Hello,

We restore and race older 6 V cars and sell parts to other owners. We need a billet aluminium battery tray: an open metal cage that fixes one sealed battery to a car's floor or bulkhead. We expect to sell about 300 a year. This is a premium part. Buyers show their cars with the lid up and want bright metal that looks cut from solid.

The battery weighs 8.4 kg and measures 254 x 90 x 206 mm. Its three round cells stand in a row. They show as barrels 84 mm across at 82 mm pitch and 140 mm long, between a lid and a base rim that are both 254 x 90 mm. The battery may lie in any position. Cases vary by about half a millimetre either way across the barrels. They must be gripped without being crushed.

The tray must fit a space 340 mm wide and 260 mm high, and stand no more than 120 mm off the panel. With all its fixings it should weigh under 2 kg.

It bolts down with four M8 screws, through panels up to 18 mm thick. No two cars have their holes in the same place, so each screw needs at least 45 mm of sideways adjustment. Nothing may stick out behind the tray except those screws. Some customers also fit our angle bracket, which needs two M6 threads 196 mm apart in the tray's top edge.

The cars are damp and shake hard. The tray must hold the battery at 7 g in any direction, lying flat or upright, with no part permanently bent. An owner should be able to change the battery with one hand tool and leave the tray in the car.

Regards

**Design reasoning**

**What 7 g means for an 8.4 kg battery**

The brief's 7 g comes to 8.4 x 9.81 x 7 = 577 N. I design for 8 g, or 660 N, to keep some margin. There are three cases: straight off the panel, sideways along the row of cells, and lengthwise along the cells. The lengthwise case is the awkward one, because the barrels are smooth in that direction.

**Laying the battery on its broad side**

A battery standing on the panel under a hold-down would rise 206 mm, and the limit is 120 mm. On its broad side it rises 90 mm. That leaves 30 mm for everything behind and in front of it.

So the tray is a plate against the panel, four standoffs beside the battery and two bars across it. The standoffs are 280 mm apart between centres and 22 mm thick. The clear width is 258 mm, against 254 mm over the lid and rim and 248 mm over the barrels. Over the lugs the plate is 302 mm wide.

Milling plate and standoffs in one piece would need a block of 302 x 236 x 75 mm. That is 14 kg of aluminium for a tray that may weigh 2 kg. Separate standoffs win, at the price of four more screws.

**Bars that fit the barrels and spring**

A straight bar would touch only the crowns, and a battery that overcame friction would slide 5 mm sideways before a standoff stopped it. Each bar therefore has three scallops of 43 mm radius at 82 mm pitch. The blunt cusps between them enter the valleys of the case.

The case rests on the edges of its lid and rim, so the barrel crowns lie 87 mm from the plate. The outer scallop roots are at 86.5 mm, a squeeze of 0.5 mm. If all three were level, a case half a millimetre small would not be squeezed at all. The middle root is therefore at 85.5 mm. It touches first, with the ears still 1.5 mm off their seats, and the screws spring the bar down. A case half a millimetre small still meets 1 mm of interference in the middle. When the ears seat on the standoffs the squeeze stops, however hard the screws are turned.

The band is 5.5 mm thick, and 6.5 mm at mid-span where bending is greatest. At 8 g off the panel each bar carries 330 N, or 110 N a barrel. Taken as simply supported, the moment at the middle is 165 x 140 - 110 x 82 = 14,100 N mm. On a section 23 x 6.5 mm that gives 87 MPa. I estimate that springing the bar adds about 170 MPa with a nominal case. 6061-T6 yields at 240 MPa or more. Added outright they make 257 MPa, over yield, even without the effect of the notch between the peaks. The two do not simply add, because the battery first gives up some of its pressure on the plate, but how far they do has to be worked out before release, and this needs a pull test. If it is too far, the notch must be shallower.

**Stopping the battery lengthwise**

Friction acts first. I estimate it at 680 N with a nominal case and about half that with one 0.5 mm small. Behind it there must be a positive stop.

Each bar has one straight edge and one edge that rises to two peaks along the valleys. The bar is 22 mm wide at the ears and 60 mm at the peaks, and it fits either way up. With both sets of peaks pointing up, the pair spans 172 mm, too long for 140 mm barrels. For this battery the upper bar is turned peaks down. The straight edges then span 134 mm, and the peaks stay 15 mm apart. If the battery slips, the lid meets one straight edge or the base rim meets the other, after at most 6 mm of travel.

In that case one bar takes all 660 N, so each of its standoffs takes 330 N. At the lid's full height of 90 mm the moment at the foot is 30 N m, and the stress there is about 32 MPa. The joint is the closer question. A rear screw at 8 N m pulls about 8 / (0.2 x 0.006) = 6.7 kN, so the moment shifts the foot pressure 4.5 mm off centre. The foot's radius is 10.5 mm, so it stays seated, but its far edge opens a little. A battery that slides 6 mm first strikes harder than this steady 660 N. The blow is still to be calculated, and pads must close the gap if the foot can't take it.

**A plate that is mostly window**

A solid plate of 250 x 236 x 12 mm weighs 1.9 kg, and the four standoffs add 0.24 kg. That breaks the 2 kg limit before any bar is fitted. So the plate is a frame with a cross rail and ribs mostly 10 mm wide. The curves are there for looks.

The thickness comes from the threads and slots. The bracket's M6 holes enter the top edge with 7.4 mm mouths, which would run into the 0.5 mm edge chamfers of an 8 mm plate. Twelve millimetres leaves 1.8 mm of flat a side.

**Slots the battery can lie on**

The M8 screws sit under the battery, so their heads must be sunk. A socket head in a flat-bottomed slot is 8 mm tall and would leave a 4 mm floor. A countersunk head on 5 mm bevels leaves 7 mm of straight wall and lies 0.5 mm below the face. Each slot is 9 mm wide and gives 52 mm of travel.

The price is that the cone wedges the rails apart, so the nuts are limited to 12 N m, about 7.5 kN. Four such screws at a friction of 0.15 still hold 4.5 kN along the slots.

**Making 300 trays from stock metal**

Dies for casting or pressing would not pay at 300 a year, and the buyer wants the look of solid metal. All three designs are 6061-T6, which machines and polishes well.

The plate is milled from 12.7 mm stock. The front is faced, slotted and drilled while the blank is solid. The blank is then screwed down through its own holes and cut out. Window corners have 3.5 mm radii, so a 6 mm cutter can run round them.

The bars are milled from flat bar in two directions, so each is two outlines square to each other with rounded inside corners. The standoffs are turned, drilled and tapped from round bar.

**Bought screws**

All fasteners are stainless steel. M6 x 30 countersunk screws hold the standoffs from behind, and M6 x 25 screws hold the bars. Both reach about 18 mm into the aluminium, three diameters. The mounting kit is four M8 x 45 countersunk screws with nylon-ring lock nuts, and four washers for each screw.

**Building and fitting it**

The standoffs go on the plate first, their rear screws wet with threadlocker. The bars follow, on screws with anti-seize, so stainless and aluminium come apart later. All eight screws are tightened before the threadlocker cures, the rear ones to 8 N m and the bar screws to 5 N m. Foot friction resists about 7.5 N m (6.7 kN at a friction of 0.15 and a mean radius of 7.5 mm), so undoing a bar screw leaves the standoff in place.

At the car the bars come off and the plate is bolted down. Then the battery goes in, and the bars go back with the upper one turned.

**Check against the brief**

- Space of 340 x 260 x 120 mm: met, at 302 x 236 x 104 mm.
- Mass under 2 kg: met, at 1.77 kg with the mounting kit. That leaves 0.23 kg for post covers.
- Adjustment of 45 mm: met, at 52 mm for each screw.
- Panels up to 18 mm: met at 18 mm, where the screw reaches 33.5 mm behind the plate, and panel, washer and nut take 29 mm. Thin sheet is missed with one washer a screw, and to be tested with four: a standard M8 x 45 screw has only about 28 mm of thread, so with one washer and under 4 mm of panel the nut jams on the plain shank before it clamps. The kit therefore holds four for each screw: they make 6 mm, and the thread starts 5.5 mm behind the plate. Thicker panels take one.
- Nothing sticking out behind: met. The rear heads lie 0.4 mm below the back.
- Bracket threads: met, M6 at 196 mm, tapped 13 mm deep.
- Battery change with one tool: met for the tray, where a 4 mm hex key frees four screws and both bars. The cable clamps are the car's own. Whether they may need a second tool is a question for the buyer, still open.
- 7 g in any direction without permanent bending: to be tested, above all the sprung bars and the standoff feet. Sideways, each standoff takes 165 N, half the lengthwise load.
- Hard shaking: not shown. The bars' fatigue life needs a sum, and the bar screws, which have anti-seize and no lock, a vibration test and a lock if they loosen.
- Cases half a millimetre either way: to be tested. A small case relies on its lid and rim lengthwise, and a hard case well over size could set the bars. At 0.5 mm over, the spring stress is in proportion about 230 MPa before any road load, so the squeeze must come down unless the case gives enough. What load a case can bear must be asked of its maker.
- Bright look in a damp car: to be tested. The aluminium is polished but bare, so it may dull; if it does, it needs clear anodising.
- Premium price level: not costed.

Two weak spots remain. The rear screws can only be reached with the plate off the car. The tray is also bare metal, so the battery posts need covers. That need is missed. A pair of insulating ones must come with every tray; their size has to be worked out from the posts and the cars' own cable clamps, and their fit over those clamps has to be tried.

The model below doesn't have the covers, and I won't release the tray without them.

design.py (build123d, millimetres) builds the pieces and their assembly, and ends with product, the parts list, where each made piece names the folder of its shop programs. Its other words: joins: how the copies of a body hold; order: each copy with the way it comes from, and how far; stands: false if it is held, hung or bolted down; mounted: what a wall, door or bench holds; beside: lies by the product; carries: the load of its use; yearly: how many are made in a year; spec: the ratings, loads, sizes and flows of such a product; tools: tool points with their payload.

FILE: design.py
"""Billet aluminium tray for a three-cell 6 V battery, with its mounting kit."""
from math import atan2, cos, degrees, radians, sin, sqrt

from build123d import *


ALLOY = "aluminium 6061-T6"

# The battery: three barrels, about 140 long, between a lid and a base rim of 254 x 90, whose edges lie on the plate
BATTERY_T, CELL_D, CELL_PITCH = 90, 84, 82
CELL_CROWN = (BATTERY_T + CELL_D) / 2
SQUEEZE = 0.5  # taken up by bars and case when the ears seat

# Standoffs
POST_D = 22
POST_LENGTH = 63
POST_X = 140
LOWER_ROW, UPPER_ROW = 26, 138
POSTS = [(x, y) for y in (UPPER_ROW, LOWER_ROW) for x in (-POST_X, POST_X)]
POST_CHAMFER = 0.3
POST_THREAD, POST_DRILL = 21, 25  # depths in each end

# ISO 261 M6 threads, ISO 273 clearance holes and ISO 10642 countersinks
THREAD_D, THREAD_PITCH = 6, 1
TAP_DRILL = THREAD_D - THREAD_PITCH
DRILL_POINT = 0.3 * TAP_DRILL
THREAD_MOUTH = 7.4
CLEARANCE_D = 6.6
EAR_SINK_D = 15.4
REAR_SINK_D = 14.2

# Plate: x from its middle, y from its feet, z from its back
PLATE_W, PLATE_H, PLATE_T = 250, 236, 12
CORNER_R = 5
LUG_BLEND_R = 45
BLEND_X = PLATE_W / 2 + LUG_BLEND_R
BLEND_RUN = sqrt((LUG_BLEND_R + POST_D / 2) ** 2 - (BLEND_X - POST_X) ** 2)
FOOT_R = 10
EDGE_CHAMFER = 0.5
WINDOW_X, WINDOW_FLARE, WINDOW_R = 110, 8, 3.5
WINDOW_TOP, SIDE_WINDOW_TOP = 223, 217
RIB_W, NECK_W = 10, 34
RAIL_Y, RAIL_W = 129, 16
TOP_BOW_Y, TOP_BOW_R, TOP_BOW_W = 228, 77, 9
MID_BOW_Y, MID_BOW_R = 215, 140
LOW_BOW_Y, LOW_BOW_R = 110, 85
ARCH_H = 24
BRACE_X, BRACE_ANGLE, BRACE_LENGTH = 117, 50, 80
EDGE_HOLE_X = 98
EDGE_THREAD, EDGE_DRILL = 13, 16

# Slots for ISO 10642 M8 mounting screws, whose nuts are tightened to 12 N m
SLOT_X, SLOT_TRAVEL = 92, 52
SLOT_W, SLOT_BEVEL = 9, 5  # the throat runs straight to the back, to carry the head
UPPER_SLOT_Y = 136
LOWER_SLOT_Y = 17
SLOT_PAD_R, SLOT_PAD_LENGTH = 15, 60
SLOTS = [(x, y) for y in (UPPER_SLOT_Y, LOWER_SLOT_Y) for x in (-SLOT_X, SLOT_X)]
FOOT_X = SLOT_X - SLOT_TRAVEL / 2 - SLOT_PAD_R

# Clamp bar: x from its middle, y outward from the ears' seats, z across its width
BAR_W = POST_D
BAR_END = POST_X + POST_D / 2
EAR_T = 8
BAND_T = 5.5
SCALLOP_R = CELL_D / 2 + 1
ROOT_Y = CELL_CROWN - SQUEEZE - POST_LENGTH
CREST_Y = ROOT_Y + BAND_T
CAMBER = 1  # the shallower middle scallop bears first, so the bar springs and grips an undersize case
CUSP_R, VALLEY_R, SHOULDER_R = 3, 25, 10
# Corners of the upper edge (x, z, radius), which rises to a peak along each valley of the battery;
# the notch between the peaks takes the cutter's radius
UPPER_EDGE = [(0, BAR_W / 2, 7), (22, 25, 40), (CELL_PITCH / 2, 51, 4), (70, 18, 40), (105, BAR_W / 2, 80)]

# Bought fasteners: thread, length, head, key
HEAD_D, KEY = 13.44, 4
TRAY_SCREW = (THREAD_D, 25, HEAD_D, KEY)
REAR_SCREW = (THREAD_D, 30, HEAD_D, KEY)
MOUNT_SCREW = (8, 45, 17.92, 5)
WASHER_BORE, WASHER_D, WASHER_T = 8.4, 20, 1.5
NUT_FLATS, NUT_HEX_H, NUT_H, NUT_COLLAR_D, NUT_CROWN_R = 13, 6.8, 9.2, 12.2, 0.9

LEAN = degrees(atan2(LOWER_ROW - BAR_W / 2, POST_LENGTH + CREST_Y + EDGE_CHAMFER))
KIT_COUNT, KIT_PITCH = 4, 24
SCREW_WASHERS = 4  # for each screw: on thin sheet they keep the nut off its plain shank
KIT_SCREW, KIT_WASHER, KIT_NUT = (183, -20), (183, -113), (181, -131)


def plate_outline():
    with BuildSketch() as outline:
        Rectangle(PLATE_W, PLATE_H, align=(Align.CENTER, Align.MIN))
        fillet(outline.vertices().group_by(Axis.Y)[-1], CORNER_R)
        # Lugs, blended into the sides
        below, above = (BLEND_X, -BLEND_RUN), (BLEND_X, BLEND_RUN)
        with BuildSketch(mode=Mode.PRIVATE) as swell:
            Polygon((PLATE_W / 2, -BLEND_RUN), below, (POST_X, 0), above, (PLATE_W / 2, BLEND_RUN), align=None)
            with Locations(below, above):
                Circle(LUG_BLEND_R, mode=Mode.SUBTRACT)
            with Locations((POST_X, 0)):
                Circle(POST_D / 2)
        with Locations((0, LOWER_ROW), (0, UPPER_ROW)), PolarLocations(0, 2):
            add(swell.sketch)
        split(bisect_by=Plane.XZ, keep=Keep.BOTTOM)
        # Arch between the feet
        Rectangle(2 * FOOT_X, 2 * ARCH_H, mode=Mode.SUBTRACT)
        with Locations((0, LOW_BOW_Y)):
            Circle(LOW_BOW_R + RIB_W)
        fillet(outline.vertices().group_by(Axis.Y)[0], FOOT_R)
        fillet([v for v in outline.vertices() if abs(v.Y - ARCH_H) < 0.01], CORNER_R)
    return outline.sketch


def plate_windows():
    with BuildSketch() as windows:
        # The opening in the frame, which flares toward the lower lugs
        sill, waist_y = ARCH_H + RIB_W, LOWER_ROW + BLEND_RUN
        foot, waist = (WINDOW_X + WINDOW_FLARE, sill), (WINDOW_X, waist_y)
        with BuildLine():
            Line((0, sill), foot)
            TangentArc(waist, foot, tangent=(0, -1))
            Polyline(waist, (WINDOW_X, SIDE_WINDOW_TOP), (TOP_BOW_R, SIDE_WINDOW_TOP), (TOP_BOW_R, WINDOW_TOP),
                     (0, WINDOW_TOP), (0, sill))
        make_face()
        mirror(about=Plane.YZ)
        with Locations((0, LOW_BOW_Y)):
            Circle(LOW_BOW_R)
        # Middle bow and spine, below the cross rail
        with BuildSketch(mode=Mode.SUBTRACT):
            with Locations((0, MID_BOW_Y)):
                Circle(MID_BOW_R + RIB_W)
                Circle(MID_BOW_R, mode=Mode.SUBTRACT)
            Rectangle(RIB_W, 2 * RAIL_Y)
            Rectangle(PLATE_W, 2 * RAIL_Y, mode=Mode.INTERSECT)
        # Top bow on a neck and two braces
        with BuildSketch(mode=Mode.SUBTRACT):
            with Locations((0, RAIL_Y)):
                Rectangle(NECK_W, TOP_BOW_R, align=(Align.CENTER, Align.MIN))
            for side in (-1, 1):
                with Locations(Location((side * BRACE_X, RAIL_Y), side * (90 - BRACE_ANGLE))):
                    Rectangle(RIB_W, BRACE_LENGTH, align=(Align.CENTER, Align.MIN))
            with Locations((0, TOP_BOW_Y)):
                Circle(TOP_BOW_R + TOP_BOW_W)
                Circle(TOP_BOW_R, mode=Mode.SUBTRACT)
        # Cross rail, and pads round the inner halves of its slots
        with Locations((0, RAIL_Y)):
            Rectangle(PLATE_W, RAIL_W, mode=Mode.SUBTRACT)
        with Locations((0, UPPER_SLOT_Y)), PolarLocations(FOOT_X + SLOT_PAD_LENGTH / 2, 2):
            SlotOverall(SLOT_PAD_LENGTH, 2 * SLOT_PAD_R, mode=Mode.SUBTRACT)
        fillet([v for v in windows.vertices() if abs(v.Y - waist_y) > 0.01], WINDOW_R)
    return windows.sketch


def tapped_hole(thread, drill):
    """A blind M6 hole with a chamfered mouth, from z = 0 downward."""
    mouth, major, core = THREAD_MOUTH / 2, THREAD_D / 2, TAP_DRILL / 2
    with BuildPart() as hole:
        with BuildSketch(Plane.XZ):
            Polygon((0, 0), (0, -drill - DRILL_POINT), (core, -drill), (core, -thread), (major, -thread),
                    (major, major - mouth), (mouth, 0), align=None)
        revolve()
    return hole.part


def make_plate():
    edge_hole = tapped_hole(EDGE_THREAD, EDGE_DRILL)
    with BuildPart() as plate:
        extrude(plate_outline(), PLATE_T)
        extrude(plate_windows(), PLATE_T, mode=Mode.SUBTRACT)
        chamfer(plate.faces().filter_by(Axis.Z).edges(), EDGE_CHAMFER)
        with BuildSketch():
            with Locations(SLOTS):
                SlotCenterToCenter(SLOT_TRAVEL, SLOT_W)
        extrude(amount=PLATE_T, mode=Mode.SUBTRACT)
        chamfer(plate.edges(Select.LAST).group_by(Axis.Z)[-1], SLOT_BEVEL)
        with Locations([Location((x, PLATE_H, PLATE_T / 2), (-90, 0, 0)) for x in (-EDGE_HOLE_X, EDGE_HOLE_X)]):
            add(edge_hole, mode=Mode.SUBTRACT)
        with Locations([Location((x, y, 0), (180, 0, 0)) for x, y in POSTS]):
            CounterSinkHole(CLEARANCE_D / 2, REAR_SINK_D / 2, counter_sink_angle=90)
    return plate.part


def make_standoff():
    hole = tapped_hole(POST_THREAD, POST_DRILL)
    with BuildPart() as standoff:
        with BuildSketch():
            Circle(POST_D / 2)
        extrude(amount=POST_LENGTH)
        chamfer(standoff.edges().filter_by(GeomType.CIRCLE), POST_CHAMFER)
        with Locations(Rot(180, 0, 0), Pos(0, 0, POST_LENGTH)):
            add(hole, mode=Mode.SUBTRACT)
    return standoff.part


def bar_plan():
    """The bar seen along the cells: a band round three barrels, with an ear at each end."""
    with BuildSketch() as plan:
        with Locations((0, ROOT_Y - SCALLOP_R)), GridLocations(CELL_PITCH, 0, 3, 1):
            Circle(SCALLOP_R + BAND_T)
        fillet(plan.vertices().group_by(Axis.Y)[-1], VALLEY_R)
        Rectangle(2 * BAR_END, EAR_T, align=(Align.CENTER, Align.MIN))
        with Locations((0, ROOT_Y - SCALLOP_R)), Locations((-CELL_PITCH, 0), (0, -CAMBER), (CELL_PITCH, 0)):
            Circle(SCALLOP_R, mode=Mode.SUBTRACT)
        split(bisect_by=Plane.XZ, keep=Keep.BOTTOM)
        fillet([v for v in plan.vertices() if CELL_PITCH < abs(v.X) < POST_X], SHOULDER_R)
        fillet(plan.vertices().group_by(Axis.Y)[0].filter_by_position(Axis.X, -CELL_PITCH, CELL_PITCH), CUSP_R)
    return plan.sketch


def bar_front():
    """The bar seen along the screws: a straight lower edge, round ears and two peaks."""
    corners = [(-x, z, r) for x, z, r in reversed(UPPER_EDGE[1:])] + UPPER_EDGE
    ear = BAR_W / 2
    with BuildSketch() as front:
        with BuildLine():
            FilletPolyline((-POST_X, ear), *[c[:2] for c in corners], (POST_X, ear), radius=[c[2] for c in corners])
            for side in (-1, 1):
                ThreePointArc((side * POST_X, ear), (side * BAR_END, 0), (side * POST_X, -ear))
            Line((-POST_X, -ear), (POST_X, -ear))
        make_face()
    return front.sketch


def make_clamp_bar():
    with BuildPart() as bar:
        extrude(bar_plan(), BAR_END, both=True)
        extrude(Plane.XZ * bar_front(), BAR_END, both=True, mode=Mode.INTERSECT)
        with Locations([Location((x, EAR_T, 0), (-90, 0, 0)) for x in (-POST_X, POST_X)]):
            CounterSinkHole(CLEARANCE_D / 2, EAR_SINK_D / 2, counter_sink_angle=90)
    return bar.part


def countersunk_screw(d, length, head, key):
    tip = d / 10
    with BuildPart() as screw:
        with BuildSketch(Plane.XZ):
            Polygon((0, 0), (0, -length), (d / 2 - tip, -length), (d / 2, tip - length), (d / 2, (d - head) / 2),
                    (head / 2, 0), align=None)
        revolve()
        with BuildSketch():
            RegularPolygon(key / 2, 6, major_radius=False)
        extrude(amount=-0.6 * key, mode=Mode.SUBTRACT)
    return screw.part


def make_tray_screw():
    return countersunk_screw(*TRAY_SCREW)


def make_rear_screw():
    return countersunk_screw(*REAR_SCREW)


def make_mounting_screw():
    return countersunk_screw(*MOUNT_SCREW)


def make_washer():
    with BuildPart() as washer:
        with BuildSketch():
            Circle(WASHER_D / 2)
            Circle(WASHER_BORE / 2, mode=Mode.SUBTRACT)
        extrude(amount=WASHER_T)
    return washer.part


def make_lock_nut():
    bore, flat, collar = MOUNT_SCREW[0] / 2, NUT_FLATS / 2, NUT_COLLAR_D / 2
    with BuildPart() as nut:
        with BuildSketch(Plane.XZ) as section:
            Polygon((bore, 0), (flat, 0), (flat + NUT_HEX_H / 2, NUT_HEX_H / 2), (flat, NUT_HEX_H),
                    (collar, NUT_HEX_H), (collar, NUT_H), (bore, NUT_H), align=None)
            fillet(section.vertices().group_by(Axis.Y)[-1].sort_by(Axis.X)[-1], NUT_CROWN_R)
        revolve()
        with BuildSketch():
            RegularPolygon(flat, 6, major_radius=False)
        extrude(amount=NUT_H, mode=Mode.INTERSECT)
    return nut.part


def sunk(sink_d):
    """How far an M6 head lies below the mouth of its countersink."""
    return (sink_d - HEAD_D) / 2


TRAY = Rot(90 + LEAN, 0, 0) * Pos(0, 0, EDGE_CHAMFER - PLATE_T)
SEAT_Z = PLATE_T + POST_LENGTH

if __name__ == "__main__":
    plate, standoff, clamp_bar, tray_screw = make_plate(), make_standoff(), make_clamp_bar(), make_tray_screw()
    rear_screw, mounting_screw, washer, lock_nut = make_rear_screw(), make_mounting_screw(), make_washer(), make_lock_nut()
    kit = [Pos(X=i * KIT_PITCH) for i in range(KIT_COUNT)]
    assembly = Compound(children=[
        TRAY * plate,  # Plate-1
        *[TRAY * Pos(x, y, PLATE_T) * standoff for x, y in POSTS],  # Standoff
        *[TRAY * Location((0, y, SEAT_Z), (90, 180, 0)) * clamp_bar for y in (UPPER_ROW, LOWER_ROW)],  # Clamp bar
        *[TRAY * Location((x, y, sunk(REAR_SINK_D)), (180, 0, 0)) * rear_screw for x, y in POSTS],  # Rear screw
        *[TRAY * Pos(x, y, SEAT_Z + EAR_T - sunk(EAR_SINK_D)) * tray_screw for x, y in POSTS],  # Tray screw
        *[place * Pos(KIT_SCREW) * Rot(180, 0, 0) * mounting_screw for place in kit],  # Mounting screw
        *[place * Pos(Y=i * KIT_PITCH) * Pos(KIT_WASHER) * washer for i in range(SCREW_WASHERS) for place in kit],  # Washer
        *[place * Pos(KIT_NUT) * lock_nut for place in kit],  # Lock nut
    ])

FRONT = [0, -cos(radians(LEAN)), -sin(radians(LEAN))]
BACK = [-v for v in FRONT]
TO_FEET = [0, sin(radians(LEAN)), -cos(radians(LEAN))]
TO_TOP = [-v for v in TO_FEET]
STANDOFFS, REAR_SCREWS, TRAY_SCREWS = ([f"{name}-{i + 1}" for i in range(len(POSTS))]
                                       for name in ("Standoff", "Rear screw", "Tray screw"))
KIT = [f"{name}-{i + 1}" for name, each in (("Mounting screw", 1), ("Washer", SCREW_WASHERS), ("Lock nut", 1))
       for i in range(each * KIT_COUNT)]
BARS = ["Clamp bar-1", "Clamp bar-2"]
ROAD_LOAD = 660  # newtons: an 8.4 kg battery at 8 g
BILLET = {"material": ALLOY, "finish": "polished aluminium"}
STAINLESS = {"material": "stainless steel 304", "finish": "stainless steel"}

product = {
    "name": "Billet aluminium battery tray",
    "yearly": 300,
    "pieces": {
        "Plate": {"folder": "plate", **BILLET},
        "Standoff": {"folder": "standoff", **BILLET},
        "Clamp bar": {"folder": "clamp_bar", **BILLET},
        "Tray screw": {"bought": "ISO10642 M6x25", **STAINLESS},  # 5 N m with anti-seize: it comes out for a battery change
        "Rear screw": {"bought": "ISO10642 M6x30", **STAINLESS},  # 8 N m with threadlocker: it stays in
        "Mounting screw": {"bought": "ISO10642 M8x45", **STAINLESS},
        "Washer": {"bought": "flat washer 8.4 x 20 x 1.5", "grams": 3, **STAINLESS},
        "Lock nut": {"bought": "ISO7040 M8", **STAINLESS},
    },
    "joins": [[screw, standoff, "glue"] for screw, standoff in zip(REAR_SCREWS, STANDOFFS)],  # the threadlocker
    "order": [
        {"put": ["Plate-1"]},
        {"put": STANDOFFS, "from": FRONT, "travel": 30},
        {"put": REAR_SCREWS, "from": BACK, "travel": 40},
        {"put": BARS, "from": FRONT, "travel": 60},
        {"put": TRAY_SCREWS, "from": FRONT, "travel": 50},
        {"put": KIT, "from": [0, 0, 1], "travel": 50},  # laid out loose; it goes in at the vehicle, before the battery
    ],
    "stands": False,  # bolted to the vehicle through the four slots
    "mounted": ["Plate-1"],
    "beside": KIT,
    "carries": [{"on": BARS, "newtons": ROAD_LOAD, "way": FRONT}],
    "spec": {
        "volts": 6,  # the battery's; the tray carries no current
        "grams": 1770,  # with the mounting kit
        # A bar fits either way up. Under a lid that bridges the valleys, the upper one is fitted with its peaks down.
        # If the clamp slips, the lid then meets the upper bar's straight edge, and the base rim the lower bar's.
        "loads": [*[{"on": bar, "newtons": ROAD_LOAD / 2, "way": [1, 0, 0]} for bar in BARS],
                  *[{"on": bar, "newtons": ROAD_LOAD, "way": way} for bar, way in zip(BARS, (TO_FEET, TO_TOP))]],
        "mates": [["Plate-1", "M6"], ["Plate-1", f"holes {2 * EDGE_HOLE_X}"], ["Plate-1", "slotted panel mount"],
                  *[[bar, "three-cell battery case"] for bar in BARS]],
        # The bars are unscrewed and pulled off; the battery is then lifted out by its case
        "swap": {"pull": FRONT, "grip": BARS[0], "release": "screws", "live": False, "tools": True},
    },
}
